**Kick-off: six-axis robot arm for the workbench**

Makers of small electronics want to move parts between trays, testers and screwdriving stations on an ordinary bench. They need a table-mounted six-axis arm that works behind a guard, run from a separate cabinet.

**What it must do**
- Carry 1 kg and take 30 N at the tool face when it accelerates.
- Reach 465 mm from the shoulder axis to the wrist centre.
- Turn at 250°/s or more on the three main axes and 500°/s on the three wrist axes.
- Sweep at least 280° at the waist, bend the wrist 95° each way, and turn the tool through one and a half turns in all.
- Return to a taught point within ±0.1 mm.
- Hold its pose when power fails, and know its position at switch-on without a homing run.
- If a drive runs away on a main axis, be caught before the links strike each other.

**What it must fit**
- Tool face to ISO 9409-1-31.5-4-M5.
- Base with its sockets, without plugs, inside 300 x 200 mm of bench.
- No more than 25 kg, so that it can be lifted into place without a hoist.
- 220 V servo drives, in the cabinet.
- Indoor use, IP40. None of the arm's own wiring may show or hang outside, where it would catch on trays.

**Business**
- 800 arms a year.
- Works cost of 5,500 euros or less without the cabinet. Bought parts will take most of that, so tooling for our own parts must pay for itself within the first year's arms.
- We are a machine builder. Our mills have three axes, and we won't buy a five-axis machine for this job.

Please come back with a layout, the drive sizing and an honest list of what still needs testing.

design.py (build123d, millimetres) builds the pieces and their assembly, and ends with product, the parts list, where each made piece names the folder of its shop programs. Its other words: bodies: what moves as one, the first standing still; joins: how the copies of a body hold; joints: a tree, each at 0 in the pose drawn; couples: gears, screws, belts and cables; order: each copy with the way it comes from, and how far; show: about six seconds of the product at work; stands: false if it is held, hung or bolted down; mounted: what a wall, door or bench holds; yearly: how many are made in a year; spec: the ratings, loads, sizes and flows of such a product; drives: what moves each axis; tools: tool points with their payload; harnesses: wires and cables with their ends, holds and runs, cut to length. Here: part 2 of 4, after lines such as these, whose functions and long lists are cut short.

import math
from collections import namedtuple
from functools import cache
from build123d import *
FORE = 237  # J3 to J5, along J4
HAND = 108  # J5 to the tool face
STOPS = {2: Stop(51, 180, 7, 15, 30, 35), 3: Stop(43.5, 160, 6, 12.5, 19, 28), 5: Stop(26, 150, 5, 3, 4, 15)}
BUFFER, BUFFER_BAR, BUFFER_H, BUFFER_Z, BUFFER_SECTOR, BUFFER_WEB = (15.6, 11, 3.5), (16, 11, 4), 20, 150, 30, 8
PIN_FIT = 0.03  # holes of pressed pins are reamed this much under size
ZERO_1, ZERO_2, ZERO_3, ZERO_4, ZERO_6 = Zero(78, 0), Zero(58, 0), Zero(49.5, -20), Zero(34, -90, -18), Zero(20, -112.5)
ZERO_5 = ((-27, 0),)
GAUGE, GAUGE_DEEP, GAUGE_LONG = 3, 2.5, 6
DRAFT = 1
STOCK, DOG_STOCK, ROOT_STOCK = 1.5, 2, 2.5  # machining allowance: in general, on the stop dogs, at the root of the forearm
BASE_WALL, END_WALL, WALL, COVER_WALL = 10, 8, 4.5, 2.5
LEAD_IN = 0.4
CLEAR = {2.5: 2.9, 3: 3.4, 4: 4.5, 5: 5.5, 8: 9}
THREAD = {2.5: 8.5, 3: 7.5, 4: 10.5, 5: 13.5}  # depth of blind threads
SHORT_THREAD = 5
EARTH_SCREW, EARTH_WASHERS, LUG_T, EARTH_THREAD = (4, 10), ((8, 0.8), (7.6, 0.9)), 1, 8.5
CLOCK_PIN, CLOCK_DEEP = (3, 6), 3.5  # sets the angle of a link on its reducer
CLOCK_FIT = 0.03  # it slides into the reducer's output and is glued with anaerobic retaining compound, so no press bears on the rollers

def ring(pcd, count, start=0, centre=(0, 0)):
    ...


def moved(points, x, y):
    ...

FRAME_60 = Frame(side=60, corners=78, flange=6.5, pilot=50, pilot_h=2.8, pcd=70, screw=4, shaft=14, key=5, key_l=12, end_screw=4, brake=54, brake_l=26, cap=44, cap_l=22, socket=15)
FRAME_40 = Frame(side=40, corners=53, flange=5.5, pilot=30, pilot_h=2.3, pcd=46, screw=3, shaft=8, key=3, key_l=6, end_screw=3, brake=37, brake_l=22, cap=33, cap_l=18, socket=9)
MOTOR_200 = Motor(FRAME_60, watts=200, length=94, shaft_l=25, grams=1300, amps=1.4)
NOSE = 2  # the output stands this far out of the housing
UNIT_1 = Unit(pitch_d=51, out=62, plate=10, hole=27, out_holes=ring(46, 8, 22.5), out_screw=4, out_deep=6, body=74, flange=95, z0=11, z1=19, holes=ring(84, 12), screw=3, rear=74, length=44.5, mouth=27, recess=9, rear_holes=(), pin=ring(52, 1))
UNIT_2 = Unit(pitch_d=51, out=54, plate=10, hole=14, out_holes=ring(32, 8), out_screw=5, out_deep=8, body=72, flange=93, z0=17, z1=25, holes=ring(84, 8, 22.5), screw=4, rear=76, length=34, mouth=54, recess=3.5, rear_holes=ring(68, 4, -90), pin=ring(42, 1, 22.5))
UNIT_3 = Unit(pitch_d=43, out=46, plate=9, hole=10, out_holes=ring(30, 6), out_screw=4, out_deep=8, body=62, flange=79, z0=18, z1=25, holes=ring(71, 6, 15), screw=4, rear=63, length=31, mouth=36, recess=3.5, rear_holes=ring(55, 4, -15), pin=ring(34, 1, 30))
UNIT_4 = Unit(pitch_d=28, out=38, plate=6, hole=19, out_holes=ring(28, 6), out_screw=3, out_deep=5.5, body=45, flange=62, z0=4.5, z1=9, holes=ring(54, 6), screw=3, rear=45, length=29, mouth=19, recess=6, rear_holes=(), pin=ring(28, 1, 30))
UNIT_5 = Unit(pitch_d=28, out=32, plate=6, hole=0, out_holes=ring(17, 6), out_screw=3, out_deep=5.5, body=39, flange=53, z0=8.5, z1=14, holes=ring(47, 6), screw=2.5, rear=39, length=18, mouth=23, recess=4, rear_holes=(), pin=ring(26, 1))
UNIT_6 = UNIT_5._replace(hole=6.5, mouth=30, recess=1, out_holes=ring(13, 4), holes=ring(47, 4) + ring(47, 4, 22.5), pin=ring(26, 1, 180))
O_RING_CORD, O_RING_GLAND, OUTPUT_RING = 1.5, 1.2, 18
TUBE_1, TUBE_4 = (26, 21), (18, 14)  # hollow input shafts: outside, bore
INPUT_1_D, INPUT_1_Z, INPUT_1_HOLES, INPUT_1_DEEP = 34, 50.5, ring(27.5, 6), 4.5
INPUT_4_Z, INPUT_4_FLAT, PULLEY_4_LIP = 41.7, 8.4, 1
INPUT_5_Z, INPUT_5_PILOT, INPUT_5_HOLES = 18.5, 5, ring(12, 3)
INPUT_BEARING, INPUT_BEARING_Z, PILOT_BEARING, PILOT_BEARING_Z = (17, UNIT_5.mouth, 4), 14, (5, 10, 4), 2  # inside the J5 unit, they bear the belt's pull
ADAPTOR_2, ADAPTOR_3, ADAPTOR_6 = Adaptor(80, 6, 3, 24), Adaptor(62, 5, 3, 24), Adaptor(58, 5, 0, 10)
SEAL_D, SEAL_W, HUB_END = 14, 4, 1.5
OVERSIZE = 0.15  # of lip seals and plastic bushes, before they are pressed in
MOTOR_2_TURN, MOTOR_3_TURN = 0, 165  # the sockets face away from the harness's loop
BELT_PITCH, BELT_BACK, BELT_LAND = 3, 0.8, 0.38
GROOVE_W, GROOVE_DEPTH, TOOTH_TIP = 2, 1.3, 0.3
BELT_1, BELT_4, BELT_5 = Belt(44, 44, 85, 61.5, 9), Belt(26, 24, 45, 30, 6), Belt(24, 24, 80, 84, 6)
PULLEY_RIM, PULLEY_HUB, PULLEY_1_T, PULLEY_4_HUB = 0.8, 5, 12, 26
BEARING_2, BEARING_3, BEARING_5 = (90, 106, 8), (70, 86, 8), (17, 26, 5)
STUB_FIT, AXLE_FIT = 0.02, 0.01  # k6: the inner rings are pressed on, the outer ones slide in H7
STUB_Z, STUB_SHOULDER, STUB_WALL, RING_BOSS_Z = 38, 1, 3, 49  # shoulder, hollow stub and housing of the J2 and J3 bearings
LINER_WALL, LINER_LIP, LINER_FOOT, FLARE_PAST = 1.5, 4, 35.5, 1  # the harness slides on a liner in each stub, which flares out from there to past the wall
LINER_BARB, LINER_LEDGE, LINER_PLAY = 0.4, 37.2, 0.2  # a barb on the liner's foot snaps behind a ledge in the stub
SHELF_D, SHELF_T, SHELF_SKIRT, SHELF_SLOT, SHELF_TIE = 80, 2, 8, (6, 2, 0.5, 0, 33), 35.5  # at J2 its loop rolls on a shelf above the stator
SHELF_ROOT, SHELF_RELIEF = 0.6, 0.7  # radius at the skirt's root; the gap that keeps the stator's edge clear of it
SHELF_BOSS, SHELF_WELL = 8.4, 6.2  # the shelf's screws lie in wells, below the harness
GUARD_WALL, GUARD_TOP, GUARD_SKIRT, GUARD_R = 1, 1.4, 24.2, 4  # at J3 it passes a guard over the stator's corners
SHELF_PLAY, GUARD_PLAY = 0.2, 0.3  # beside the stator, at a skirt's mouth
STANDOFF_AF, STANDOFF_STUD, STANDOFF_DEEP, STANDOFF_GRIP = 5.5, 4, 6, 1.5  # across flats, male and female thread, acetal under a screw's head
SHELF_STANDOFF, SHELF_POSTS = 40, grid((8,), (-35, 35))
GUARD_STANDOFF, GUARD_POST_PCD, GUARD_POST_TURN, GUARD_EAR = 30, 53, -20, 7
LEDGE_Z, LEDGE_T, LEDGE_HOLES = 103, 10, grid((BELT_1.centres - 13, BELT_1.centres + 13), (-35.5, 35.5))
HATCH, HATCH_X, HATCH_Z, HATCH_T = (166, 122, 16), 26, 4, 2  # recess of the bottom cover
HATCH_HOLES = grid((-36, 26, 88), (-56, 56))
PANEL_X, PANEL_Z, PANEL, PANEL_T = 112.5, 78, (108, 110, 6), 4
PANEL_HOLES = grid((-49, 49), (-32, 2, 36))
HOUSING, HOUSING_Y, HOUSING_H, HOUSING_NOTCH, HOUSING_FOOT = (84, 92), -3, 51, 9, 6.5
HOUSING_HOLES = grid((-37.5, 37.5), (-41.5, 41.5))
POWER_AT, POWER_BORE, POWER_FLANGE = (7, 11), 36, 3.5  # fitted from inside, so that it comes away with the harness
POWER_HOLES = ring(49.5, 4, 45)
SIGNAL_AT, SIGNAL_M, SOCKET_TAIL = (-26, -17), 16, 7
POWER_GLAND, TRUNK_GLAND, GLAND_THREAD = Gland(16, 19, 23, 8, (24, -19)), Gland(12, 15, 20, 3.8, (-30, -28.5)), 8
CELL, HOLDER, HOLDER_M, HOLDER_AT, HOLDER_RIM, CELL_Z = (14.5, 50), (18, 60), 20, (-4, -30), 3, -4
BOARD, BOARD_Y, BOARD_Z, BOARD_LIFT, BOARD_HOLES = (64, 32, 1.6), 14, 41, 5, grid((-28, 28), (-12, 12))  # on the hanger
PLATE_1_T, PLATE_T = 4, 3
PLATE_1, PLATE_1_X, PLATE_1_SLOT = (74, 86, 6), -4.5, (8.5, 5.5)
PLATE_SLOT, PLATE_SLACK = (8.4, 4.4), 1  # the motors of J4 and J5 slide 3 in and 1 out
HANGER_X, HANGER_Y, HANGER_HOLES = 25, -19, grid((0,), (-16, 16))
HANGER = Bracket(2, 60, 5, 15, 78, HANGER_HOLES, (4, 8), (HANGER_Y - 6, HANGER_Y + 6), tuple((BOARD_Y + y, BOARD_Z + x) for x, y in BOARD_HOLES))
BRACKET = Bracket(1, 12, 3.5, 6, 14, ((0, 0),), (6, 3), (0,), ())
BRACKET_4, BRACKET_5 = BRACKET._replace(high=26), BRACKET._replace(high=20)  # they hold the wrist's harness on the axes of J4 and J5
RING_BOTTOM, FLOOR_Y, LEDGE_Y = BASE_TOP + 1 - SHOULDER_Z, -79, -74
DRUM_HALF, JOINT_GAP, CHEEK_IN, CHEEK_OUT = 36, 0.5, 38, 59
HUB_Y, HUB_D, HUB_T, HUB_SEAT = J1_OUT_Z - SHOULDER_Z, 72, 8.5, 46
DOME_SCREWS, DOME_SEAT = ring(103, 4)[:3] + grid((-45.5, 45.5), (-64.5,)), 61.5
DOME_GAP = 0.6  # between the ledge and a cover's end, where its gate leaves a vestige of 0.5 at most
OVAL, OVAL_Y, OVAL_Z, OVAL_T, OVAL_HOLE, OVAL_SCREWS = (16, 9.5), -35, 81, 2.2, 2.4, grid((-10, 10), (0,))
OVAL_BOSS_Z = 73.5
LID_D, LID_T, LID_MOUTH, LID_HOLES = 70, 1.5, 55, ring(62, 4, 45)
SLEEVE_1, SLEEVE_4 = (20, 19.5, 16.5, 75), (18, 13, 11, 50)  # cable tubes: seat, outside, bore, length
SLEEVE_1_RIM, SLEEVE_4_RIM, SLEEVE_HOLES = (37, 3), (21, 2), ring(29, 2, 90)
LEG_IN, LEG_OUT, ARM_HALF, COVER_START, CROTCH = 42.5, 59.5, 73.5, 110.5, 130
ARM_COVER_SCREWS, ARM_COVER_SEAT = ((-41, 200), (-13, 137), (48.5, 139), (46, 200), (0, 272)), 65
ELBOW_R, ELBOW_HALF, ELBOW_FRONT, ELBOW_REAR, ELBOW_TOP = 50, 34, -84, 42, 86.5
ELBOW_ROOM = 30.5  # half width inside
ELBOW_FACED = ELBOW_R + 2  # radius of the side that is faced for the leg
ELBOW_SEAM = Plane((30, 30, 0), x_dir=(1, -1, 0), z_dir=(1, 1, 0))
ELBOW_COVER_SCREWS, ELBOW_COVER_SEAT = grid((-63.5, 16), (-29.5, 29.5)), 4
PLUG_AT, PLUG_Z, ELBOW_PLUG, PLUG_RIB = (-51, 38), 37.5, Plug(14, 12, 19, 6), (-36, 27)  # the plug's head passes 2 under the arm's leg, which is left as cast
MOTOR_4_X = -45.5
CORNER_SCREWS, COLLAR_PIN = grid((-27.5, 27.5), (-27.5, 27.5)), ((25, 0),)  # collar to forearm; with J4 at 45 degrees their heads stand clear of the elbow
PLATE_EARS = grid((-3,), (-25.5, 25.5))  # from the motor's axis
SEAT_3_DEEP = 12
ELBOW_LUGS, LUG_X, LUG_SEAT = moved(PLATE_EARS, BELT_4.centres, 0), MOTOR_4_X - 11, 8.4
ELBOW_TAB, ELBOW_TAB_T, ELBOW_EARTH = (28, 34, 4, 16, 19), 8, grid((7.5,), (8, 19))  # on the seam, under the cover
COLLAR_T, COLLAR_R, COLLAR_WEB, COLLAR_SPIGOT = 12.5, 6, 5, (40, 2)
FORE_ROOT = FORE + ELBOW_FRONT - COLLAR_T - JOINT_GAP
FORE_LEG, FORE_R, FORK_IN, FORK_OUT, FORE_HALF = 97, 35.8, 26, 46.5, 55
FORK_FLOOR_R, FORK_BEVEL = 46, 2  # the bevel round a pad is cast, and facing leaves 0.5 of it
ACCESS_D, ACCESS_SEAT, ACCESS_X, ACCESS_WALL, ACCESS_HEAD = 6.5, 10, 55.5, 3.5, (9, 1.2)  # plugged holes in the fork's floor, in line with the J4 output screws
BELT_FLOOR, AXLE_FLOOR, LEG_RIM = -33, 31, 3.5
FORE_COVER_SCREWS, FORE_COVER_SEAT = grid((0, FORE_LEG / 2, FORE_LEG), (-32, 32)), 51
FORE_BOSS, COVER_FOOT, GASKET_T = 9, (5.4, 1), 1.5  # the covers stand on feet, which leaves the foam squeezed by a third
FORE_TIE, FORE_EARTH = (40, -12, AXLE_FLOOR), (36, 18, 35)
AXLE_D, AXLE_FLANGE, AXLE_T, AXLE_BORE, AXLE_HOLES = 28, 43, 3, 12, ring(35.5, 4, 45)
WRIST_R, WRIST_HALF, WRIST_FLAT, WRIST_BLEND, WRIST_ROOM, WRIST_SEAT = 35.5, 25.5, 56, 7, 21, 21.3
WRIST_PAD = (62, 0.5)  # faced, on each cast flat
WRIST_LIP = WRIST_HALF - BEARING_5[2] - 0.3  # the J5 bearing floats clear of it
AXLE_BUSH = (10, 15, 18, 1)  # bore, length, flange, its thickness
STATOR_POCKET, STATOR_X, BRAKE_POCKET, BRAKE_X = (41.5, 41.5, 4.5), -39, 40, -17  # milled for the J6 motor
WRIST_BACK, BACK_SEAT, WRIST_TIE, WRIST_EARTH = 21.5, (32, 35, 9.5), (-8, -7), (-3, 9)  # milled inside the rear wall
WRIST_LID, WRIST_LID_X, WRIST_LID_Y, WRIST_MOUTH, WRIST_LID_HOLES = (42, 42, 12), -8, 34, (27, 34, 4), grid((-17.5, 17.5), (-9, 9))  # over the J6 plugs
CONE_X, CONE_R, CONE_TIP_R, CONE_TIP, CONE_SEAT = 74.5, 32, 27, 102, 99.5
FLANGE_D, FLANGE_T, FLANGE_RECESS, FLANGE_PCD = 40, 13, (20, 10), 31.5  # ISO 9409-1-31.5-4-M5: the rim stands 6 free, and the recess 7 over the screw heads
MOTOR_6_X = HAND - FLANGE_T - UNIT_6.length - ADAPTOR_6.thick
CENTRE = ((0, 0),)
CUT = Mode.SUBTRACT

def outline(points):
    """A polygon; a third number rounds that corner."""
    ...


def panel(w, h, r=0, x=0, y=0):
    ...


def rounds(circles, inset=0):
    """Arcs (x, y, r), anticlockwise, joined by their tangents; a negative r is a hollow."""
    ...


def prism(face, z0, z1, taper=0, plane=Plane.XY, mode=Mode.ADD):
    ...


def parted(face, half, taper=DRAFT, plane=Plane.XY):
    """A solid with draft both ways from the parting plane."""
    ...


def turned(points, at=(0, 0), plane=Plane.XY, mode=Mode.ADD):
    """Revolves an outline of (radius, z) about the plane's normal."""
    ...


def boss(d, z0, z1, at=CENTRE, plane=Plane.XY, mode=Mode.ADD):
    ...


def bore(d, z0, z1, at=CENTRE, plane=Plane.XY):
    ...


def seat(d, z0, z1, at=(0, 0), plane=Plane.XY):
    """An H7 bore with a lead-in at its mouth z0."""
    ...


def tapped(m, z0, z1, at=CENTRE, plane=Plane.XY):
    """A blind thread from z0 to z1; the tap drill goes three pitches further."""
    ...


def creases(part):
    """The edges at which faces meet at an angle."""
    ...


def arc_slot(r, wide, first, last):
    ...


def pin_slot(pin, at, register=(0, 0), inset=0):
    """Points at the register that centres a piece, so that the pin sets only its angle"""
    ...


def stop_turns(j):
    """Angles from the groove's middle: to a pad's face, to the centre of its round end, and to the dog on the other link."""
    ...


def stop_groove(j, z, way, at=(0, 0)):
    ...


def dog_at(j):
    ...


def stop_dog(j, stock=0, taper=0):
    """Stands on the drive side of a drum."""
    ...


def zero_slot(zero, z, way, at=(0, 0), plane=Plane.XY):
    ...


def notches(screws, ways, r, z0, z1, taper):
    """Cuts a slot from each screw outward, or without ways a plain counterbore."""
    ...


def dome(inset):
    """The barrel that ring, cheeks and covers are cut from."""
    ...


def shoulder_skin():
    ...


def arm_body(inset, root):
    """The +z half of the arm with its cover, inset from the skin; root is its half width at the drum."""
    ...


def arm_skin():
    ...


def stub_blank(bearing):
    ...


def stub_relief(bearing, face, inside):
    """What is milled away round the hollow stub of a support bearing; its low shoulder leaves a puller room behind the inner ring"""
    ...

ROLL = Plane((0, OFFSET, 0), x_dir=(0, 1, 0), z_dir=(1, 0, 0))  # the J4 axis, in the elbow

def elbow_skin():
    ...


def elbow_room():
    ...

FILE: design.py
@cache
def elbow_casting():
    with BuildPart() as casting:
        add(elbow_skin())
        split(bisect_by=ELBOW_SEAM.offset(STOCK), keep=Keep.BOTTOM)
        add(elbow_room(), mode=CUT)
        stub_blank(BEARING_3)
        stop_dog(3, DOG_STOCK, DRAFT)
        bore(UNIT_3.rear - 2 * STOCK, -20, -LEG_IN)
        bore(UNIT_4.rear - 2 * STOCK, ELBOW_FRONT - 5, ELBOW_FRONT + END_WALL, plane=ROLL)
    return casting.part


def make_elbow_housing():
    with BuildPart() as elbow:
        add(elbow_casting())
        split(bisect_by=Plane.XY.offset(-DRUM_HALF))
        stop_dog(3)
        seat(UNIT_3.rear, -DRUM_HALF, SEAT_3_DEEP - DRUM_HALF)
        bore(4, -DRUM_HALF, SEAT_3_DEEP - DRUM_HALF, UNIT_3.holes)
        zero_slot(ZERO_3, -DRUM_HALF, 1)
        add(stub_relief(BEARING_3, Face(Wire.make_circle(ELBOW_FACED)), ELBOW_ROOM), mode=CUT)
        bore(22, PLUG_Z, PLUG_Z + STOCK, [PLUG_AT])
        bore(ELBOW_PLUG.m, PLUG_Z, ELBOW_HALF - WALL, [PLUG_AT])
        split(bisect_by=Plane.YZ.offset(ELBOW_FRONT))
        seat(UNIT_4.rear, ELBOW_FRONT, ELBOW_FRONT + END_WALL, plane=ROLL)
        bore(3, ELBOW_FRONT, ELBOW_FRONT + END_WALL, UNIT_4.holes, ROLL)
        zero_slot(ZERO_4, ELBOW_FRONT, 1, plane=ROLL)
        bore(LUG_SEAT, MOTOR_4_X - PLATE_T, MOTOR_4_X, ELBOW_LUGS, ROLL)
        bore(4, LUG_X, MOTOR_4_X, ELBOW_LUGS, ROLL)
        split(bisect_by=ELBOW_SEAM, keep=Keep.BOTTOM)
        tapped(3, 0, -SHORT_THREAD, ELBOW_COVER_SCREWS, ELBOW_SEAM)
        bore(4, 0, -ELBOW_TAB_T, ELBOW_EARTH, ELBOW_SEAM)
    return elbow.part


def make_collar():
    with BuildPart() as collar:
        prism(panel(2 * ELBOW_HALF, 2 * ELBOW_HALF, COLLAR_R), 0, COLLAR_T)
        boss(COLLAR_SPIGOT[0] - 0.02, 0, -COLLAR_SPIGOT[1])
        chamfer(collar.edges().sort_by(Axis.Z)[0], LEAD_IN)
        bore(UNIT_4.flange + 1.5, COLLAR_WEB, COLLAR_T)
        seat(UNIT_4.out, COLLAR_WEB, COLLAR_WEB - 1)
        bore(SLEEVE_4[0], -COLLAR_SPIGOT[1], COLLAR_WEB)
        bore(CLEAR[3], -COLLAR_SPIGOT[1], COLLAR_WEB, UNIT_4.out_holes)
        prism(pin_slot(CLOCK_PIN, *UNIT_4.pin), COLLAR_WEB - 1, COLLAR_WEB - 1 - CLOCK_DEEP, mode=CUT)
        bore(CLOCK_PIN[0], -COLLAR_SPIGOT[1], COLLAR_WEB, COLLAR_PIN)
        bore(CLEAR[4], 0, COLLAR_WEB, CORNER_SCREWS)
        bore(8, COLLAR_WEB, COLLAR_T, CORNER_SCREWS)
        zero_slot(ZERO_4, COLLAR_T, -1)
    return collar.part


# Forearm and wrist

WRIST_TOP = Plane((WRIST_LID_X, WRIST_LID_Y, 0), x_dir=(0, 0, 1), z_dir=(0, 1, 0))


def leg_outline(inset=0):
    return rounds([(0, 0, FORE_R), (FORE_LEG, 0, FORE_R)], inset)


@cache
def forearm_room():
    with BuildPart() as pocket:
        prism(leg_outline(LEG_RIM), 0, 22)
        fillet(pocket.edges().group_by(Axis.Z)[0], 2)
    with BuildPart() as room:
        prism(panel(2 * (FORE_ROOT - END_WALL - FORE_LEG) + 20, 60, 3, FORE_LEG - 10), BELT_FLOOR + 5, AXLE_FLOOR - 1)
        prism(rounds([(FORE_LEG, 0, FORK_FLOOR_R - 4), (FORE, 0, FORK_FLOOR_R - 4)]), -FORE_HALF, FORE_HALF, mode=Mode.INTERSECT)
        prism(rounds([(FORE_LEG, 0, 29.5), (68, 23.5, 6), (77, 0, 20), (68, -23.5, 6)]), 0, AXLE_FLOOR + 2)
        prism(panel(60, 60, y=-10), 0, ACCESS_X + ACCESS_WALL, plane=Plane.YZ, mode=CUT)  # flat behind the access holes
        prism(panel(47, 42, 4, BELT_5.centres - PLATE_SLACK), BELT_FLOOR - 2, 0)
        bore(10, FORE_ROOT - 17, FORE_ROOT, CORNER_SCREWS, Plane.YZ)
        with Locations(Pos(0, 0, AXLE_FLOOR + STOCK), Pos(0, 0, BELT_FLOOR - STOCK) * Rot(180, 0, 0)):
            add(pocket.part)
        bore(FORE_BOSS, AXLE_FLOOR + STOCK, FORE_HALF, FORE_COVER_SCREWS)
        bore(FORE_BOSS, BELT_FLOOR - STOCK, -FORE_HALF, FORE_COVER_SCREWS)
        bore(12, AXLE_FLOOR, FORE_EARTH[2] + STOCK, [FORE_EARTH[:2]])
    return room.part


@cache
def forearm_casting():
    with BuildPart() as root:
        add(parted(outline([(FORE_LEG - 10, -FORE_R - 0.6), (FORE_ROOT + ROOT_STOCK, -ELBOW_HALF - 0.3), (FORE_ROOT + ROOT_STOCK, ELBOW_HALF + 0.3), (FORE_LEG - 10, FORE_R + 0.6)]), ELBOW_HALF))
        fillet([e for e in creases(root.part) if abs(e.tangent_at().X) > 0.9], COLLAR_R)
    with BuildPart() as gap:
        prism(panel(2 * FORE_LEG, 100), -FORK_IN - 1, FORK_IN + 1)
        bore(2 * FORK_FLOOR_R, -FORK_OUT, FORK_OUT, [(FORE_LEG, 0)])
        fillet(gap.edges().filter_by(GeomType.CIRCLE), 3)
    with BuildPart() as casting:
        add(parted(leg_outline(-0.8), FORK_OUT + STOCK))
        add(gap.part, mode=CUT)
        fillet([e for e in creases(casting.part) if abs(e.center().Z) < FORK_IN + 2], 2)
        add(root.part)
        fillet([e for e in creases(casting.part) if abs(abs(e.center().Z) - ELBOW_HALF) < 0.01 and e.geom_type == GeomType.CIRCLE and e.center().X < FORE_ROOT], 3)
        for side in (-1, 1):  # pads beside the wrist
            face, back = side * (FORK_IN - STOCK), side * AXLE_FLOOR
            turned([(0, face), (WRIST_R - FORK_BEVEL, face), (WRIST_R, face + side * FORK_BEVEL), (WRIST_R, back), (0, back)])
        add(forearm_room(), mode=CUT)
        bore(UNIT_5.body - 2 * STOCK, 0, -FORK_OUT)
        bore(AXLE_D - 2 * STOCK, 0, FORK_OUT)
    return casting.part


def plate_seat():
    """The milled bed of the J5 motor plate"""
    x, ear = BELT_5.centres - PLATE_SLACK, BELT_5.centres + PLATE_EARS[0][0]
    half = [(x - 23, 22, 3.5), (ear - 10, 22), (ear - 10, 30.5, 3.5), (ear + 10, 30.5, 3.5), (ear + 10, 22), (x + 23, 22, 3.5)]
    return outline(half + [(p[0], -p[1], *p[2:]) for p in half[::-1]])


def make_forearm():
    with BuildPart() as forearm:
        add(forearm_casting())
        prism(panel(2 * FORE_ROOT, 100), -FORK_OUT, FORK_OUT, mode=Mode.INTERSECT)
        bore(2 * WRIST_R + 2, -FORK_IN, FORK_IN)
        seat(COLLAR_SPIGOT[0], FORE_ROOT, FORE_ROOT - END_WALL, plane=Plane.YZ)
        tapped(4, FORE_ROOT, FORE_ROOT - THREAD[4], CORNER_SCREWS, Plane.YZ)
        bore(ACCESS_SEAT, FORE_LEG - FORK_FLOOR_R, ACCESS_X, UNIT_4.out_holes, Plane.YZ)
        bore(ACCESS_D, ACCESS_X, ACCESS_X + ACCESS_WALL, UNIT_4.out_holes, Plane.YZ)
        bore(CLOCK_PIN[0] - PIN_FIT, FORE_ROOT, FORE_ROOT - CLOCK_PIN[1] / 2, COLLAR_PIN, Plane.YZ)
        for side in (-1, 1):
            tapped(3, side * FORK_OUT, side * (FORK_OUT - THREAD[3]), FORE_COVER_SCREWS)
        bore(UNIT_5.flange + 1.5, BELT_FLOOR, -FORK_OUT)
        seat(UNIT_5.body, BELT_FLOOR, -FORK_IN)
        bore(2.5, BELT_FLOOR, -FORK_IN, UNIT_5.holes)
        bore(STOPS[5].dog - PIN_FIT, BELT_FLOOR, -FORK_IN, dog_at(5))  # the reducer's flange keeps the pin in
        bore(STOPS[5].dog + 2, BELT_FLOOR, -FORK_OUT, dog_at(5))
        prism(plate_seat(), BELT_FLOOR, -FORK_OUT, mode=CUT)
        bore(4, BELT_FLOOR, BELT_FLOOR + 5, moved(PLATE_EARS, BELT_5.centres, 0))
        bore(AXLE_FLANGE + 2, AXLE_FLOOR, FORK_OUT)
        seat(AXLE_D, AXLE_FLOOR, FORK_IN)
        for *at, level in (FORE_TIE, FORE_EARTH):
            bore(18, level, FORK_OUT, [at])
        bore(3, AXLE_FLOOR, FORK_IN, AXLE_HOLES + (FORE_TIE[:2],))
        bore(4, FORE_EARTH[2], FORK_IN, [FORE_EARTH[:2]])
        bore(GAUGE, AXLE_FLOOR + STOCK, FORK_IN, ZERO_5)
    return forearm.part


def wrist_section(x, high, wide, corner):
    """Four arcs across the wrist: half height, half width, and the corner at which they meet."""
    y, z = corner
    points = [(y, -z), (high, 0), (y, z), (0, wide), (-y, z), (-high, 0), (-y, -z), (0, -wide), (y, -z)]
    return Face(Wire([Edge.make_three_point_arc(*[(x, *p) for p in points[k:k + 3]]) for k in (0, 2, 4, 6)]))


@cache
def wrist_room():
    with BuildPart() as room:
        prism(rounds([(0, -1, WRIST_R - 6), (-34, 0, WRIST_ROOM - 1)]), STOCK - WRIST_SEAT, WRIST_ROOM)
        split(bisect_by=Plane.YZ.offset(WRIST_BACK - STOCK), keep=Keep.BOTTOM)
        fillet(creases(room.part), 3)
        prism(panel(STATOR_POCKET[0] - 2 * STOCK, STATOR_POCKET[1] - 2 * STOCK, 4), -CONE_X - 10, -30, plane=Plane.YZ)
        prism(panel(*WRIST_MOUTH), -15, 15, plane=WRIST_TOP)
        bore(BEARING_5[1] + 7, WRIST_HALF - BEARING_5[2] - 1.3, WRIST_HALF)
        boss(BEARING_5[1] - 6, 0, WRIST_HALF + 15)
    return room.part


@cache
def wrist_casting():
    nose = wrist_section(-CONE_X - STOCK, CONE_R, CONE_R, ring(2 * CONE_R, 1, 75)[0])
    middle = wrist_section(0, WRIST_R, WRIST_R - 1, (WRIST_R - 3, WRIST_R - 2))
    flat = WRIST_HALF - WRIST_PAD[1]
    side = [(WRIST_R + 5, flat), (-WRIST_FLAT, flat, WRIST_BLEND), (-WRIST_FLAT - WRIST_BLEND, flat + 12), (-HAND, flat + 12)]
    with BuildPart() as casting:
        loft([nose, middle], ruled=True)
        revolve(middle.split(Plane.ZX), Axis.Z.reverse(), 180)
        prism(outline(side + [(p[0], -p[1], *p[2:]) for p in side[::-1]]), -50, 50, plane=Plane.XZ, mode=Mode.INTERSECT)
        fillet([e for e in creases(casting.part) if e.center().X > -CONE_X], 3)
        boss(WRIST_PAD[0], -WRIST_HALF - STOCK, WRIST_HALF + STOCK)
        prism(panel(*WRIST_LID), -8, STOCK, plane=WRIST_TOP)
        add(wrist_room(), mode=CUT)
    return casting.part


def make_wrist_body():
    with BuildPart() as wrist:
        add(wrist_casting())
        split(bisect_by=Plane.YZ.offset(-CONE_X))
        split(bisect_by=WRIST_TOP, keep=Keep.BOTTOM)
        for side in (-1, 1):
            bore(2 * WRIST_R, side * WRIST_HALF, side * WRIST_R)
        seat(ADAPTOR_6.d, -CONE_X, -MOTOR_6_X, plane=Plane.YZ)
        prism(panel(*STATOR_POCKET), -CONE_X, STATOR_X, plane=Plane.YZ, mode=CUT)
        bore(BRAKE_POCKET, STATOR_X, BRAKE_X, plane=Plane.YZ)
        prism(panel(*BACK_SEAT), BRAKE_X, WRIST_BACK, plane=Plane.YZ, mode=CUT)
        tapped(2.5, -MOTOR_6_X, THREAD[2.5] - MOTOR_6_X, UNIT_6.holes[:4], Plane.YZ)
        for m, at, deep in ((3, WRIST_TIE, THREAD[3]), (4, WRIST_EARTH, EARTH_THREAD)):
            tapped(m, WRIST_BACK, WRIST_BACK + deep, [at], Plane.YZ)
        bore(3, 0, -12, WRIST_LID_HOLES, WRIST_TOP)
        seat(UNIT_5.out, -WRIST_HALF, 1 - WRIST_HALF)
        stop_groove(5, -WRIST_HALF, 1)
        bore(CLEAR[3], -WRIST_HALF, -WRIST_ROOM, UNIT_5.out_holes)
        prism(pin_slot(CLOCK_PIN, *UNIT_5.pin), -WRIST_HALF, STOCK - WRIST_SEAT, mode=CUT)
        seat(BEARING_5[1], WRIST_HALF, WRIST_LIP)
        bore(BEARING_5[1] - 2.4, -WRIST_SEAT, WRIST_HALF)
        bore(GAUGE, WRIST_HALF, WRIST_ROOM, ZERO_5)
    return wrist.part


# Moulded covers: each is an outside less a room, with screws sunk in notches at its rim

Shell = namedtuple("Shell", "outside room rim screws seat foot", defaults=(None,))


def notched(skin, hollow, rim, screws, ways, seat_z, r=3.2):
    with BuildPart() as outside:
        add(skin)
        notches(screws, ways, r, seat_z, seat_z + 25, -2)
    with BuildPart() as room:
        add(hollow)
        notches(screws, ways, r + 1.7, rim - 2, seat_z + 25, -2)
    return Shell(outside.part, room.part, rim, screws, seat_z)


def cover(shell):
    with BuildPart() as moulding:
        add(shell.outside)
        if shell.room:
            add(shell.room, mode=CUT)
        if shell.foot:
            boss(shell.foot[0], shell.rim - shell.foot[1], shell.rim, shell.screws)
        notches(shell.screws, (), CLEAR[3] / 2, shell.seat, shell.rim - 2, DRAFT)
    return moulding.part


@cache
def shoulder_shell():
    with BuildPart() as skin:
        add(shoulder_skin())
        prism(panel(200, 200, y=LEDGE_Y + DOME_GAP + 100), CHEEK_OUT, 100, DRAFT, mode=Mode.INTERSECT)
        loft([Pos(0, OVAL_Y, OVAL_Z - down) * Face(Wire.make_ellipse(OVAL[0] + flare, OVAL[1] + flare)) for down, flare in ((0, 0.5), (5, 6))], ruled=True)
    with BuildPart() as room:
        add(dome(COVER_WALL))
        prism(panel(200, 200, y=LEDGE_Y + 98), CHEEK_OUT - 1, 100, DRAFT, mode=Mode.INTERSECT)
        boss(10, CHEEK_OUT, OVAL_Z + 1, [(0, OVAL_Y)])  # port for a user's cable
        for at in moved(OVAL_SCREWS, 0, OVAL_Y):  # screw bosses
            turned([(0, OVAL_BOSS_Z), (2.4, OVAL_BOSS_Z), (2.6, OVAL_Z), (0, OVAL_Z)], at, mode=CUT)
        boss(1.7, CHEEK_OUT, OVAL_Z + 1, moved(OVAL_SCREWS, 0, OVAL_Y))
    return notched(skin.part, room.part, CHEEK_OUT, DOME_SCREWS, (), DOME_SEAT, 4.5)


def make_shoulder_cover():
    return cover(shoulder_shell())


def oval_shell():
    with BuildPart() as cap:
        with BuildSketch():
            Ellipse(*OVAL)
        extrude(amount=OVAL_T)
        fillet(cap.edges().sort_by(Axis.Z)[-1], 1.2)
    return Shell(cap.part, None, 0, OVAL_SCREWS, OVAL_T)


def make_oval_cap():
    with BuildPart() as cap:
        add(oval_shell().outside)
        notches(OVAL_SCREWS, (), OVAL_HOLE / 2, OVAL_T, 0, DRAFT)
    return cap.part


@cache
def arm_shell():
    with BuildPart() as skin:
        add(arm_skin())
        prism(panel(200, 200, y=COVER_START + 100.3), LEG_OUT, 100, mode=Mode.INTERSECT)
    with BuildPart() as room:
        add(arm_body(COVER_WALL, 40))
        fillet([e for e in creases(room.part) if e.center().Z > DRUM_HALF], 5 - COVER_WALL)
        prism(panel(200, 200, y=COVER_START + 103), LEG_OUT - 1, 100, mode=Mode.INTERSECT)
    return notched(skin.part, room.part, LEG_OUT, ARM_COVER_SCREWS, (190, 200, 0, 0, 90), ARM_COVER_SEAT)


def make_arm_cable_cover():
    return cover(arm_shell())


def make_arm_drive_cover():
    with BuildPart() as moulding:
        add(cover(arm_shell()))
        mirror(about=Plane.XY, mode=Mode.REPLACE)
    return moulding.part


def hood(inset):
    """The wedge over the J4 motor, standing on the elbow's slanted seam."""
    corners = [(-32, ELBOW_TOP - 0.4 - inset), (ELBOW_REAR - inset, ELBOW_TOP - 0.4 - inset, 16 - inset), (49.5 - inset, 0)]
    with BuildPart() as wedge:
        prism(outline([(*tuple(ELBOW_SEAM.to_local_coords(Vector(p[:2])))[::2], *p[2:]) for p in corners]), -40, 40, plane=Plane.XZ)
        prism(panel(300, 2 * (ELBOW_HALF - inset) + 0.4), -12, 60, DRAFT, mode=Mode.INTERSECT)
        fillet([e for e in creases(wedge.part) if e.center().Z > 0], 5 - inset)
        split(bisect_by=Plane.XY.offset(-inset / 3))
    return wedge.part


@cache
def elbow_shell():
    return notched(hood(0), hood(COVER_WALL), 0, ELBOW_COVER_SCREWS, (-135, 135, -45, 45), ELBOW_COVER_SEAT)


def make_elbow_cover():
    return cover(elbow_shell())

@cache
def forearm_shell():
    rim, pans = FORK_OUT + COVER_FOOT[1], []
    for inset in (0, COVER_WALL):
        with BuildPart() as pan:
            prism(leg_outline(inset), rim - inset / 3, FORE_HALF - inset, 3)
            fillet(pan.edges().group_by(Axis.Z)[-1], 5.5 - inset)
        pans.append(pan.part)
    return notched(*pans, rim, FORE_COVER_SCREWS, (-90, 90) * 3, FORE_COVER_SEAT)._replace(foot=COVER_FOOT)


def make_forearm_cover():
    return cover(forearm_shell())


def guard_outline(frame, grow):
    """The stator's square, cut off where the grooves of its screws open."""
    half, groove = frame.side / 2, frame.screw + 0.2
    with BuildSketch() as sketch:
        Rectangle(frame.side + 2 * grow, frame.side + 2 * grow)
        Circle(round(math.hypot(half, half - groove * math.sqrt(2)), 1) + grow, mode=Mode.INTERSECT)
        if grow >= GUARD_WALL:
            fillet(sketch.vertices(), GUARD_R)
    return sketch.face()


@cache
def shelf_shell():
    """Its skirt centres it on the stator. The harness is tied through the slot, and leaves over the straight edge"""
    frame, floor, top = FRAME_60, SHELF_T - SHELF_RELIEF, SHELF_T + SHELF_SKIRT
    foot = SHELF_T - brake_z(MOTOR_200) - SHELF_STANDOFF
    with BuildSketch() as plate:
        Circle(SHELF_D / 2)
        split(bisect_by=Plane.YZ.offset(frame.side / 2 + 2 * GUARD_WALL), keep=Keep.BOTTOM)
    with BuildPart() as outside:
        boss(SHELF_D + 4 * SHELF_ROOT, 0, SHELF_T)
        prism(guard_outline(frame, GUARD_WALL + SHELF_PLAY), SHELF_T, top, DRAFT / 2)
        for x, y in SHELF_POSTS:
            prism(rounds([(x, y, SHELF_BOSS / 2), (x, y / 2, SHELF_BOSS / 2)]), SHELF_T, foot, DRAFT)
        fillet(outside.faces().filter_by(Axis.Z).sort_by(Axis.Z)[1].inner_wires()[0].edges(), SHELF_ROOT)
        prism(guard_outline(frame, SHELF_PLAY), top, floor, DRAFT / 2, mode=CUT)
        fillet(outside.faces().filter_by(Axis.Z).sort_by(Axis.Z)[1].edges(), SHELF_ROOT)
        prism(plate.face(), 0, top, DRAFT, mode=Mode.INTERSECT)
        prism(panel(*SHELF_SLOT), SHELF_T, 0, DRAFT, mode=CUT)
        prism(Face(Wire.make_circle(frame.brake / 2 + 0.2)), SHELF_T, 0, DRAFT, mode=CUT)
    with BuildPart() as wells:
        for at in SHELF_POSTS:
            prism(Pos(*at) * Face(Wire.make_circle(SHELF_WELL / 2)), 0, foot - STANDOFF_GRIP, DRAFT)
            prism(Pos(*at) * Face(Wire.make_circle(CLEAR[3] / 2)), foot - STANDOFF_GRIP, foot, DRAFT)
    return Shell(outside.part, wells.part, 0, motor_holes(frame), floor)


def guard_post(turn=0):
    return ring(GUARD_POST_PCD, 1, GUARD_POST_TURN + turn)


@cache
def guard_shell():
    """Slid over the brake onto the stator, with its ear outside the loop's sweep; a key passes its holes to the motor's screws"""
    frame, top, (x, y) = FRAME_40, GUARD_SKIRT + GUARD_TOP, guard_post()[0]
    with BuildPart() as outside:
        prism(guard_outline(frame, GUARD_WALL + GUARD_PLAY), 0, top, DRAFT / 2)
        fillet(outside.edges().group_by(Axis.Z)[-1], 2)
        prism(rounds([(x, y, GUARD_EAR / 2), (x / 2, y, GUARD_EAR / 2)]), 0, STANDOFF_GRIP, DRAFT)
    with BuildPart() as room:
        prism(guard_outline(frame, GUARD_PLAY), 0, GUARD_SKIRT, DRAFT / 2)
        prism(Pos(x, y) * Face(Wire.make_circle(CLEAR[3] / 2)), 0, STANDOFF_GRIP, DRAFT)
        prism(Face(Wire.make_circle(frame.brake / 2 + 0.2)), GUARD_SKIRT, top, DRAFT)
    return Shell(outside.part, room.part, 0, motor_holes(frame), top)


def make_j2_shelf():
    return cover(shelf_shell())


def make_j3_guard():
    return cover(guard_shell())


# Sheet pieces

def make_forearm_gasket():
    """Closed-cell foam at its free thickness; it passes inside the screws"""
    with BuildPart() as gasket:
        with BuildSketch():
            add(leg_outline())
            add(leg_outline(LEG_RIM), mode=CUT)
            with Locations(*FORE_COVER_SCREWS):
                Circle(FORE_BOSS / 2 + 0.5)
            add(leg_outline(), mode=Mode.INTERSECT)
            with Locations(*[(x, y + math.copysign(COVER_FOOT[0] / 2, y)) for x, y in FORE_COVER_SCREWS]):
                SlotCenterToCenter(COVER_FOOT[0], COVER_FOOT[0] + 0.3, rotation=90, mode=CUT)
        extrude(amount=GASKET_T)
    return gasket.part


def make_rear_panel():
    with BuildPart() as plate:
        prism(panel(*PANEL), 0, PANEL_T)
        bore(CLEAR[4], 0, PANEL_T, PANEL_HOLES)
        bore(3, 0, PANEL_T, moved(HOUSING_HOLES, 0, HOUSING_Y))
        bore(HOLDER[0] + 1, 0, PANEL_T, moved([HOLDER_AT], 0, HOUSING_Y))
        for gland in (POWER_GLAND, TRUNK_GLAND):
            bore(gland.m, 0, PANEL_T, [gland.at])
    return plate.part


def make_bottom_cover():
    with BuildPart() as plate:
        prism(panel(HATCH[0] - 1, HATCH[1] - 1, HATCH[2]), 0, HATCH_T)
        bore(CLEAR[3], 0, HATCH_T, moved(HATCH_HOLES, -HATCH_X, 0))
    return plate.part


def make_shoulder_lid():
    with BuildPart() as lid:
        boss(LID_D, 0, LID_T)
        bore(CLEAR[3], 0, LID_T, LID_HOLES)
    return lid.part


def make_wrist_lid():
    with BuildPart() as lid:
        prism(panel(*WRIST_LID), 0, LID_T)
        bore(CLEAR[3], 0, LID_T, WRIST_LID_HOLES)
    return lid.part


def motor_holes(frame, turn=0):
    return ring(frame.pcd, 4, 45 + turn)


def make_waist_motor_plate():
    with BuildPart() as plate:
        with BuildSketch():
            add(panel(*PLATE_1, PLATE_1_X))
            with Locations(*moved(LEDGE_HOLES, -BELT_1.centres, 0)):
                SlotOverall(*PLATE_1_SLOT, mode=CUT)
        extrude(amount=PLATE_1_T)
        bore(FRAME_60.pilot + 0.3, 0, PLATE_1_T)
        bore(4, 0, PLATE_1_T, motor_holes(FRAME_60))
        bore(3, 0, PLATE_1_T, moved(HANGER_HOLES, HANGER_X - BELT_1.centres, HANGER_Y))
    return plate.part


def make_wrist_motor_plate():
    x = PLATE_EARS[0][0] + PLATE_SLACK
    half = [(20, 20, 3), (x + 7.5, 20, 2), (x + 7.5, ELBOW_ROOM - 1, 3), (x - 7.5, ELBOW_ROOM - 1, 3), (x - 7.5, 20, 2), (-20, 20, 3)]
    with BuildPart() as plate:
        with BuildSketch():
            add(outline(half + [(a, -b, r) for a, b, r in half[::-1]]))
            with Locations(*moved(PLATE_EARS, PLATE_SLACK, 0)):
                SlotOverall(*PLATE_SLOT, mode=CUT)
        extrude(amount=PLATE_T)
        bore(FRAME_40.pilot + 0.3, 0, PLATE_T)
        bore(3, 0, PLATE_T, motor_holes(FRAME_40))
    return plate.part


def tie_slots(b):
    """Where a tie passes through a bracket's upright: across, and below its top."""
    return [(y, 3 + b.window[1] / 2) for y in b.slots]


def angle_bracket(b):
    with BuildPart() as bracket:
        prism(outline([(b.toe, 0), (b.toe, b.t), (b.t - b.heel, b.t, b.t), (b.t - b.heel, b.high), (-b.heel, b.high), (-b.heel, 0, 2 * b.t)]), -b.wide / 2, b.wide / 2, plane=Plane.XZ)
        fillet(bracket.edges().filter_by(Axis.Z).group_by(Axis.X)[-1] + bracket.edges().filter_by(Axis.X).group_by(Axis.Z)[-1], 3)
        bore(CLEAR[3], 0, b.t, b.holes)
        for y, down in tie_slots(b):
            prism(panel(*b.window, 1, y, b.high - down), -b.heel, b.t - b.heel, plane=Plane.YZ, mode=CUT)
        if b.taps:
            bore(3, -b.heel, b.t - b.heel, b.taps, Plane.YZ)
    return bracket.part


def make_cable_hanger():
    return angle_bracket(HANGER)


def make_tie_bracket():
    return angle_bracket(BRACKET)


def make_j4_bracket():
    return angle_bracket(BRACKET_4)


def make_j5_bracket():
    return angle_bracket(BRACKET_5)


# Pads of the hard stops

def pad_outline(j):
    stop, (face, end, _) = STOPS[j], stop_turns(j)
    return arc_slot(stop.r, stop.wide - 0.05, -10, end - face).split(Plane.ZX)


def stop_pad(j):
    with BuildPart() as pad:
        prism(pad_outline(j), 0, STOPS[j].deep)
    return pad.part


def make_j1_buffer():
    with BuildPart() as block:
        prism(panel(*BUFFER_BAR), 0, BUFFER_H)
    return block.part


# Turned pieces

def motor_adaptor(size, unit, frame, turn, posts):
    """Centred in the reducer's mouth, with seats for the motor's pilot and a lip seal"""
    r, s, pilot, floor = size.d / 2, unit.mouth / 2 - 0.01, frame.pilot / 2, size.thick - frame.pilot_h - 0.2
    with BuildPart() as adaptor:
        turned([(s, 0), (r, 0), (r, size.thick), (pilot + LEAD_IN, size.thick), (pilot, size.thick - LEAD_IN), (pilot, floor), (0, floor), (0, -size.spigot), (s - LEAD_IN, -size.spigot), (s, LEAD_IN - size.spigot)])
        seat(size.seal, -size.spigot, SEAL_W - size.spigot)
        bore(SEAL_D + 4, -size.spigot, size.thick)
        bore(CLEAR[3], 0, size.thick, unit.rear_holes)
        bore(frame.screw, 0, size.thick, motor_holes(frame, turn))
        bore(3, 0, size.thick, posts)
    return adaptor.part


def make_j2_adaptor():
    return motor_adaptor(ADAPTOR_2, UNIT_2, FRAME_60, MOTOR_2_TURN, SHELF_POSTS)


def make_j3_adaptor():
    return motor_adaptor(ADAPTOR_3, UNIT_3, FRAME_40, MOTOR_3_TURN, guard_post(MOTOR_3_TURN))


def make_j6_adaptor():
    rim = UNIT_6.z1 - UNIT_6.length
    with BuildPart() as adaptor:
        boss(ADAPTOR_6.d - 0.02, rim, ADAPTOR_6.thick)
        chamfer(adaptor.edges().filter_by(GeomType.CIRCLE), LEAD_IN)
        seat(UNIT_6.rear, rim, 0)
        seat(FRAME_40.pilot, ADAPTOR_6.thick, ADAPTOR_6.thick - FRAME_40.pilot_h - 0.2)
        bore(ADAPTOR_6.seal, 0, ADAPTOR_6.thick)
        bore(CLEAR[2.5], rim, ADAPTOR_6.thick, UNIT_6.holes[:4])
        bore(2.5, rim, ADAPTOR_6.thick, UNIT_6.holes[4:])
        bore(3, rim, ADAPTOR_6.thick, motor_holes(FRAME_40))
    return adaptor.part


def cable_tube(size, rim, grip, tight):
    """Lines a reducer's spinning bore, and turns with the output link"""
    fit, r, inner, length, top = (size[0] + tight) / 2, size[1] / 2, size[2] / 2, size[3], -rim[1]
    turned([(inner + 1, top), (rim[0] / 2, top), (rim[0] / 2, 0), (fit, 0), (fit, grip - 1), (r, grip), (r, length),
            (inner + LEAD_IN, length), (inner, length - LEAD_IN), (inner, top + 1)])


def make_j1_cable_tube():
    with BuildPart() as tube:
        cable_tube(SLEEVE_1, SLEEVE_1_RIM, HUB_T, -0.05)
        bore(CLEAR[3], -SLEEVE_1_RIM[1], 0, SLEEVE_HOLES)
    return tube.part


def make_j4_cable_tube():
    with BuildPart() as tube:
        cable_tube(SLEEVE_4, SLEEVE_4_RIM, COLLAR_WEB + 1, 0.05)
    return tube.part


def stub_liner(bearing):
    r, top = bearing[0] / 2 - STUB_WALL, STUB_Z + bearing[2]
    fit, hole, lip = r + OVERSIZE / 2, r - LINER_WALL, r + STUB_WALL - 0.5
    barb, catch = fit + LINER_BARB, LINER_LEDGE - LINER_PLAY
    with BuildPart() as liner:
        turned([(hole, LINER_FOOT, 0.8), (fit - LEAD_IN / 2, LINER_FOOT), (barb, LINER_FOOT + 1), (barb, catch), (fit, catch), (fit, top),
                (lip, top), (lip, top + LINER_LIP, 1), (hole, top + LINER_LIP, 2.5)])
    return liner.part


def pitch_r(teeth):
    return teeth * BELT_PITCH / (2 * math.pi)


def toothed(teeth, z0, z1):
    r = pitch_r(teeth) - BELT_LAND
    with BuildSketch() as wheel:
        Circle(r)
        with PolarLocations(r - GROOVE_DEPTH + GROOVE_W / 2, teeth):
            Circle(GROOVE_W / 2, mode=CUT)
        fillet(vertices(), TOOTH_TIP)
    prism(wheel.face(), z0, z1)


def make_j1_pulley():
    with BuildPart() as pulley:
        boss(45, -3, 2)
        toothed(BELT_1.driven, 2, PULLEY_1_T)
        seat(INPUT_1_D, -3, 0)
        bore(TUBE_1[1], 0, PULLEY_1_T)
        bore(CLEAR[3], 0, PULLEY_1_T, INPUT_1_HOLES)
    return pulley.part


def make_j4_pulley():
    """Its lip seats on the end of the input shaft, and two set screws bear on that shaft's flats"""
    face = BELT_4.width + 1
    with BuildPart() as pulley:
        boss(PULLEY_4_HUB, -face - 6, -face)
        toothed(BELT_4.driven, -face, 0)
        seat(TUBE_4[0], -face - 6, -PULLEY_4_LIP)
        bore(TUBE_4[1] + 1, -PULLEY_4_LIP, 0)
        bore(3, 0, 14, [(0, -face - 3)], Plane.YZ)
        bore(3, 0, -14, [(0, -face - 3)], Plane.XZ)
    return pulley.part


def make_j5_pulley():
    face = BELT_5.width + 1
    with BuildPart() as pulley:
        toothed(BELT_5.driven, 0, face)
        bore(INPUT_5_PILOT, 0, face)
        bore(CLEAR[2.5], 0, face, INPUT_5_HOLES)
        bore(5, face - 3, face, INPUT_5_HOLES)
    return pulley.part


def make_wrist_axle():
    r, body, hole, tip, top = (BEARING_5[0] + AXLE_FIT) / 2, AXLE_D / 2 - 0.01, AXLE_BORE / 2, WRIST_HALF - BEARING_5[2], AXLE_FLOOR + AXLE_T
    with BuildPart() as axle:
        turned([(hole + 0.8, tip), (r - LEAD_IN, tip), (r, tip + LEAD_IN), (r, WRIST_HALF), (r + 1.2, WRIST_HALF), (r + 1.2, FORK_IN), (body - LEAD_IN, FORK_IN), (body, FORK_IN + LEAD_IN),
                (body, AXLE_FLOOR), (AXLE_FLANGE / 2, AXLE_FLOOR), (AXLE_FLANGE / 2, top), (hole + 0.8, top), (hole, top - 0.8), (hole, tip + 0.8)])
        bore(CLEAR[3], AXLE_FLOOR, top, AXLE_HOLES)
    return axle.part


def make_nose_cone():
    """z runs back from the tool face."""
    tip, foot, ledge, step = HAND - CONE_TIP, HAND - CONE_X - 0.2, FLANGE_T + UNIT_6.z0, FLANGE_T + UNIT_6.z1 - 0.3
    hole, skirt = FLANGE_D / 2 + 0.3, ADAPTOR_6.d / 2
    with BuildPart() as cone:
        turned([(hole, tip), (23.5, tip), (24, tip + 0.5), (CONE_TIP_R, tip + 0.5, 1.5), (CONE_R, foot), (skirt + LEAD_IN, foot), (skirt, foot - LEAD_IN), (skirt, step),
                (UNIT_6.flange / 2 + 0.3, step), (UNIT_6.flange / 2 + 0.3, ledge), (hole, ledge)])
        bore(CLEAR[2.5], 0, ledge, UNIT_6.holes[:4])
        bore(5, 0, HAND - CONE_SEAT, UNIT_6.holes[:4])
        bore(5, ledge - 3, ledge, UNIT_6.holes[4:])
        zero_slot(ZERO_6._replace(r=CONE_TIP_R), tip, 1)
    return cone.part


def make_tool_flange():
    """Rim, recess and holes to ISO 9409-1-31.5-4-M5. z runs back from the tool face."""
    r, spigot = FLANGE_D / 2 - 0.01, UNIT_6.hole / 2 - 0.01
    with BuildPart() as flange:
        turned([(0, 0), (r - LEAD_IN, 0), (r, LEAD_IN), (r, FLANGE_T), (spigot, FLANGE_T), (spigot, FLANGE_T + 2 - LEAD_IN), (spigot - LEAD_IN, FLANGE_T + 2), (0, FLANGE_T + 2)])
        seat(FLANGE_RECESS[0], 0, FLANGE_RECESS[1])
        bore(5, 0, FLANGE_T, ring(FLANGE_PCD, 4, 45))
        bore(5, 0, FLANGE_T, ring(FLANGE_PCD, 1))
        bore(CLEAR[3], 0, FLANGE_T, UNIT_6.out_holes)
        prism(pin_slot(CLOCK_PIN, *UNIT_6.pin), FLANGE_T - CLOCK_DEEP, FLANGE_T, mode=CUT)
        zero_slot(ZERO_6, 0, 1)
    return flange.part


def make_encoder_board():
    with BuildPart() as board:
        prism(panel(*BOARD[:2]), 0, BOARD[2])
        bore(3.2, 0, BOARD[2], BOARD_HOLES)
    return board.part


# Bought: servo motors, with the flange on z = 0, the shaft toward +z and the sockets toward +x

def brake_z(motor):
    return motor.frame.brake_l + motor.frame.cap_l - motor.length


def socket_z(motor):
    """The power socket and the encoder socket."""
    return motor.frame.cap_l - motor.length - 5, 4 - motor.length


@cache
def make_stator(motor):
    f = motor.frame
    with BuildPart() as stator:
        with BuildSketch():
            Rectangle(f.side, f.side)
            Circle(f.corners / 2, mode=Mode.INTERSECT)
        extrude(amount=brake_z(motor))
        notches(motor_holes(f), (45, 135, 225, 315), f.screw + 0.2, -f.flange, -motor.length, 0)
        bore(CLEAR[f.screw], 0, -f.flange, motor_holes(f))
        boss(f.pilot - 0.02, 0, f.pilot_h)
        bore(f.side / 2 + 1, -f.flange - 3, -motor.length)
        bore(f.shaft + 0.1, f.pilot_h, -motor.length)
    return stator.part


def key_outline(frame, tight=0):
    with BuildSketch() as key:
        SlotOverall(frame.key_l, frame.key - tight, rotation=90)
    return key.face()


def key_at(motor):
    """The floor of the shaft's keyway. Servo makers put a 3 mm key in an 8 mm shaft, one size over DIN 6885."""
    return motor.frame.shaft / 2 - 0.6 * motor.frame.key, 0, motor.shaft_l - 1 - motor.frame.key_l / 2


def keyed_bore(frame, z0, z1):
    bore(frame.shaft + 0.02, z0, z1)
    prism(panel(frame.key + 0.2, frame.key + 0.02, x=frame.shaft / 2 - 0.1 * frame.key), z0, z1, mode=CUT)


@cache
def make_rotor(motor):
    f, (x, _, z) = motor.frame, key_at(motor)
    with BuildPart() as rotor:
        boss(f.shaft, f.cap_l + 1 - motor.length, motor.shaft_l)
        chamfer(rotor.edges().sort_by(Axis.Z)[-1], LEAD_IN)
        boss(f.side / 2, brake_z(motor) + 1, -f.flange - 4)  # magnets
        boss(f.brake - 10, brake_z(motor) - 4, brake_z(motor) - 2)  # brake disc
        prism(Pos(0, z) * key_outline(f, 0.02), x, f.shaft, plane=Plane.YZ, mode=CUT)
        bore(f.end_screw, motor.shaft_l, motor.shaft_l - 2.5 * f.end_screw)
    return rotor.part


@cache
def make_brake(motor):
    f, z = motor.frame, brake_z(motor)
    with BuildPart() as brake:
        boss(f.brake, z - f.brake_l, z)
        chamfer(brake.edges().sort_by(Axis.Z)[0], 1.5)
        bore(f.brake - 8, z - 4.3, z)
        bore(f.shaft + 0.1, z - f.brake_l, z)
    return brake.part


@cache
def make_encoder(motor):
    f = motor.frame
    with BuildPart() as encoder:
        boss(f.cap, -motor.length, f.cap_l - motor.length)
        fillet(encoder.edges().sort_by(Axis.Z)[0], 2)
        split(bisect_by=Plane.YZ.offset(f.socket), keep=Keep.BOTTOM)
        for z, (w, h, deep) in zip(socket_z(motor), ((10.3, 7.3, 6.2), (9.2, 4.6, 3.2))):  # Micro-Fit 2x3 and JST GH 6
            prism(panel(w, h, y=z), f.socket - deep, f.socket, plane=Plane.YZ, mode=CUT)
    return encoder.part


@cache
def make_key(frame):
    with BuildPart() as key:
        prism(key_outline(frame), 0, frame.key, plane=Plane.YZ)
    return key.part


# Bought: strain wave units with crossed roller output bearings. The cam is drawn round, and teeth, seals and the input bearings of J1 and J4 are left out

def raceway(unit):
    """Radius, height and half diagonal of the rollers' track."""
    return unit.out / 2 + 0.15, (NOSE + unit.plate) / 2, (unit.plate - NOSE) / 2 - 0.4


def cut_raceway(unit):
    r, z, h = raceway(unit)
    turned([(r - h, z), (r, z - h), (r + h, z), (r, z + h)], mode=CUT)


def mesh_z(unit):
    """Where the teeth of cup and ring begin and end."""
    end = unit.length - unit.recess - 0.5
    return end - unit.pitch_d / 7, end


@cache
def make_reducer_housing(unit, sealed=False):
    body, rear, (teeth, _) = unit.body / 2 - 0.01, unit.rear / 2 - 0.01, mesh_z(unit)
    with BuildPart() as housing:
        turned([(0, NOSE), (body - LEAD_IN, NOSE), (body, NOSE + LEAD_IN), (body, unit.z0), (unit.flange / 2, unit.z0), (unit.flange / 2, unit.z1), (rear, unit.z1),
                (rear, unit.length - LEAD_IN), (rear - LEAD_IN, unit.length), (0, unit.length)])
        bore(unit.out + 0.2, 0, teeth)
        bore(unit.pitch_d + 0.2, teeth, unit.length - unit.recess)  # circular spline
        bore(unit.mouth, unit.length - unit.recess, unit.length)
        cut_raceway(unit)
        bore(CLEAR[unit.screw], unit.z0, unit.z1, unit.holes)
        if unit.rear_holes:
            bore(3, unit.length - 7, unit.length, unit.rear_holes)
        if sealed:
            r, z = unit.mouth / 2 + 1, unit.length - O_RING_GLAND
            turned([(r, z), (r + 2, z), (r + 2, unit.length), (r, unit.length)], mode=CUT)
    return housing.part


@cache
def make_reducer_rollers(unit):
    r, z, h = raceway(unit)
    side = h * math.sqrt(2) - 0.15
    with BuildPart() as rollers:
        with Locations((0, 0, z)):
            Torus(r, side / 6)  # cage
        with Locations([Rot(0, 0, 15 * k + 7.5) * Pos(r, 0, z) * Rot(0, 45 + 90 * k, 0) for k in range(24)]):
            Cylinder(side / 2, side - 0.15)
    return rollers.part


@cache
def make_reducer_output(unit):
    with BuildPart() as output:
        boss(unit.out - 0.02, 0, unit.plate)
        chamfer(output.edges().sort_by(Axis.Z)[0], 0.3)
        boss(unit.pitch_d, unit.plate, mesh_z(unit)[1])  # flexspline
        bore(unit.pitch_d - 1.2, unit.plate, unit.length)
        cut_raceway(unit)
        bore(unit.out_screw, 0, unit.out_deep, unit.out_holes)
        bore(CLOCK_PIN[0] + CLOCK_FIT, 0, CLOCK_PIN[1] / 2, unit.pin)
        if unit.hole:
            bore(unit.hole, 0, unit.plate)
        else:
            bore(PILOT_BEARING[1], PILOT_BEARING_Z, unit.plate)
            bore(PILOT_BEARING[1] - 2, PILOT_BEARING_Z - 0.5, PILOT_BEARING_Z)
    return output.part


def wave_cam(unit):
    (z0, z1), r = mesh_z(unit), unit.pitch_d / 2
    boss(unit.pitch_d - 1.4, z0, z1)
    turned([(0.78 * r, z1 - 1.5), (0.88 * r, z1 - 1.5), (0.88 * r, z1), (0.78 * r, z1)], mode=CUT)  # the flexible bearing's ball track


def shaft_end(unit, adaptor, motor):
    return unit.length + adaptor.thick - motor.shaft_l


def make_wave_generator(unit, adaptor, motor, hub=0):
    end = shaft_end(unit, adaptor, motor)
    with BuildPart() as generator:
        wave_cam(unit)
        boss(2 * motor.frame.shaft, end - HUB_END, mesh_z(unit)[1])
        if hub:
            boss(SEAL_D, end, unit.length + hub)
            chamfer(generator.edges().sort_by(Axis.Z)[-1], LEAD_IN)
        keyed_bore(motor.frame, end, unit.length + hub)
        bore(CLEAR[motor.frame.end_screw], 0, end)
    return generator.part


def make_j1_input():
    with BuildPart() as shaft:
        wave_cam(UNIT_1)
        boss(TUBE_1[0], 0.5, INPUT_1_Z)
        boss(INPUT_1_D - 0.02, UNIT_1.length + 0.5, INPUT_1_Z)
        bore(TUBE_1[1], 0, INPUT_1_Z)
        bore(3, INPUT_1_Z - INPUT_1_DEEP, INPUT_1_Z, INPUT_1_HOLES)
    return shaft.part


def make_j4_input():
    with BuildPart() as shaft:
        wave_cam(UNIT_4)
        boss(TUBE_4[0] - 0.02, 0.5, INPUT_4_Z)
        bore(TUBE_4[1], 0, INPUT_4_Z)
        for turn in (0, 90):
            prism(Rot(0, 0, turn) * panel(2, TUBE_4[0], x=INPUT_4_FLAT + 1), UNIT_4.length + 1, INPUT_4_Z, mode=CUT)
    return shaft.part


def make_j5_input():
    with BuildPart() as shaft:
        wave_cam(UNIT_5)
        boss(INPUT_BEARING[0], UNIT_5.plate + 1, INPUT_5_Z)
        boss(PILOT_BEARING[0], PILOT_BEARING_Z, INPUT_5_Z)
        boss(INPUT_5_PILOT - 0.02, INPUT_5_Z, INPUT_5_Z + 3)
        bore(2.5, INPUT_5_Z - 5, INPUT_5_Z, INPUT_5_HOLES)
    return shaft.part


# Bought: belts, bearings, seals, sockets and fasteners

def belt_path(belt):
    """Pitch radii, the slant of the two runs and their length."""
    r1, r2 = pitch_r(belt.driven), pitch_r(belt.motor)
    slant = math.asin((r1 - r2) / belt.centres)
    return r1, r2, slant, belt.centres * math.cos(slant)


def belt_point(belt, s, h):
    """The point s along the loop, clockwise from the top of the driven pulley, and h outside the pitch line."""
    r1, r2, a, run = belt_path(belt)
    wrap = r2 * (math.pi - 2 * a)
    if s < run:
        x, r, t, on = 0, r1, math.pi / 2 - a, s
    elif s < 2 * run + wrap:
        x, r, t, on = belt.centres, r2, math.pi / 2 - a - min(s - run, wrap) / r2, max(s - run - wrap, 0)
    else:
        x, r, t, on = 0, r1, a - math.pi / 2 - (s - 2 * run - wrap) / r1, 0
    return x + (r + h) * math.cos(t) + on * math.sin(t), (r + h) * math.sin(t) - on * math.cos(t)


def make_belt(belt):
    r1, r2, _, _ = belt_path(belt)
    tooth = [(-0.98, 0), (-0.8, 0.65), (-0.35, 1.15), (0.35, 1.15), (0.8, 0.65), (0.98, 0)]
    inside = [belt_point(belt, (k + 0.5) * BELT_PITCH + s, -BELT_LAND - deep) for k in range(belt.teeth) for s, deep in tooth]
    with BuildPart() as loop:
        prism(rounds([(0, 0, r1 + BELT_BACK), (belt.centres, 0, r2 + BELT_BACK)]), -belt.width / 2, belt.width / 2)
        prism(outline(inside), -belt.width, belt.width, mode=CUT)
    return loop.part


def set_screw_z(belt):
    return (belt.width + 1) / 2 + PULLEY_RIM + PULLEY_HUB / 2


@cache
def make_motor_pulley(belt, frame):
    half = (belt.width + 1) / 2
    with BuildPart() as pulley:
        toothed(belt.motor, -half, half)
        for side in (-1, 1):
            boss(2 * pitch_r(belt.motor) + 2.6, side * half, side * (half + PULLEY_RIM))
        boss(frame.shaft + 8, half, half + PULLEY_RIM + PULLEY_HUB)
        keyed_bore(frame, -2 * half, 4 * half)
        bore(3, 0, -frame.side, [(0, set_screw_z(belt))], Plane.XZ)
    return pulley.part


def bearing_ring(size, outer):
    """A ring of a thin-section ball bearing, without its seals"""
    mid, section, width = (size[0] + size[1]) / 4, (size[1] - size[0]) / 2, size[2]
    with BuildPart() as race:
        with BuildSketch(Plane.XZ):
            with Locations((mid + (0.34 if outer else -0.34) * section, width / 2)):
                Rectangle(0.32 * section, width)
            chamfer(vertices(), 0.3)
            with Locations((mid, width / 2)):
                Circle(0.26 * section, mode=CUT)
        revolve(axis=Axis.Z)
    return race.part


def bearing_balls(size):
    mid, ball = (size[0] + size[1]) / 4, (size[1] - size[0]) / 4
    with BuildPart() as balls:
        with Locations((0, 0, size[2] / 2)):
            Torus(mid, ball / 5)  # cage
            with PolarLocations(mid, min(20, 2 * size[0]), 9):
                Sphere(ball / 2, rotation=(90, 0, 0))
    return balls.part


@cache
def make_lip_seal(shaft, outside):
    r, rim = shaft / 2, (outside + OVERSIZE) / 2
    with BuildPart() as seal:
        turned([(r, 1), (r + 0.8, 0.3), (r + 1.6, 0.3), (r + 1.6, SEAL_W - 1.2), (rim - 1.2, SEAL_W - 1.2), (rim - 1.2, 0), (rim, 0), (rim, SEAL_W), (r + 0.6, SEAL_W)])
    return seal.part


@cache
def make_o_ring(inside):
    with BuildPart() as o_ring:
        Torus((inside + O_RING_CORD) / 2, O_RING_CORD / 2)
    return o_ring.part


def make_axle_bush():
    (hole, length, flange, t), r = AXLE_BUSH, (AXLE_BORE + OVERSIZE) / 2
    with BuildPart() as bush:
        turned([(hole / 2, t, 0.5), (flange / 2, t), (flange / 2, 0), (r, 0), (r, t - length + 0.8), (r - LEAD_IN, t - length), (hole / 2, t - length)])
    return bush.part


def make_board_spacer():
    with BuildPart() as spacer:
        boss(6, 0, BOARD_LIFT)
        bore(3.2, 0, BOARD_LIFT)
    return spacer.part


def power_pins():
    return CENTRE + ring(9, 6) + ring(18, 12) + ring(27, 18)


def signal_pins():
    return CENTRE + ring(3.6, 5) + ring(7.2, 11)


def make_power_socket():
    with BuildPart() as socket:
        prism(panel(42, 42, 4), -POWER_FLANGE, 0)
        boss(POWER_BORE - 0.4, -SOCKET_TAIL, 19)
        bore(31, 9, 19)
        boss(1.5, 9, 17, power_pins())
        bore(3, -POWER_FLANGE, 0, POWER_HOLES)
    return socket.part
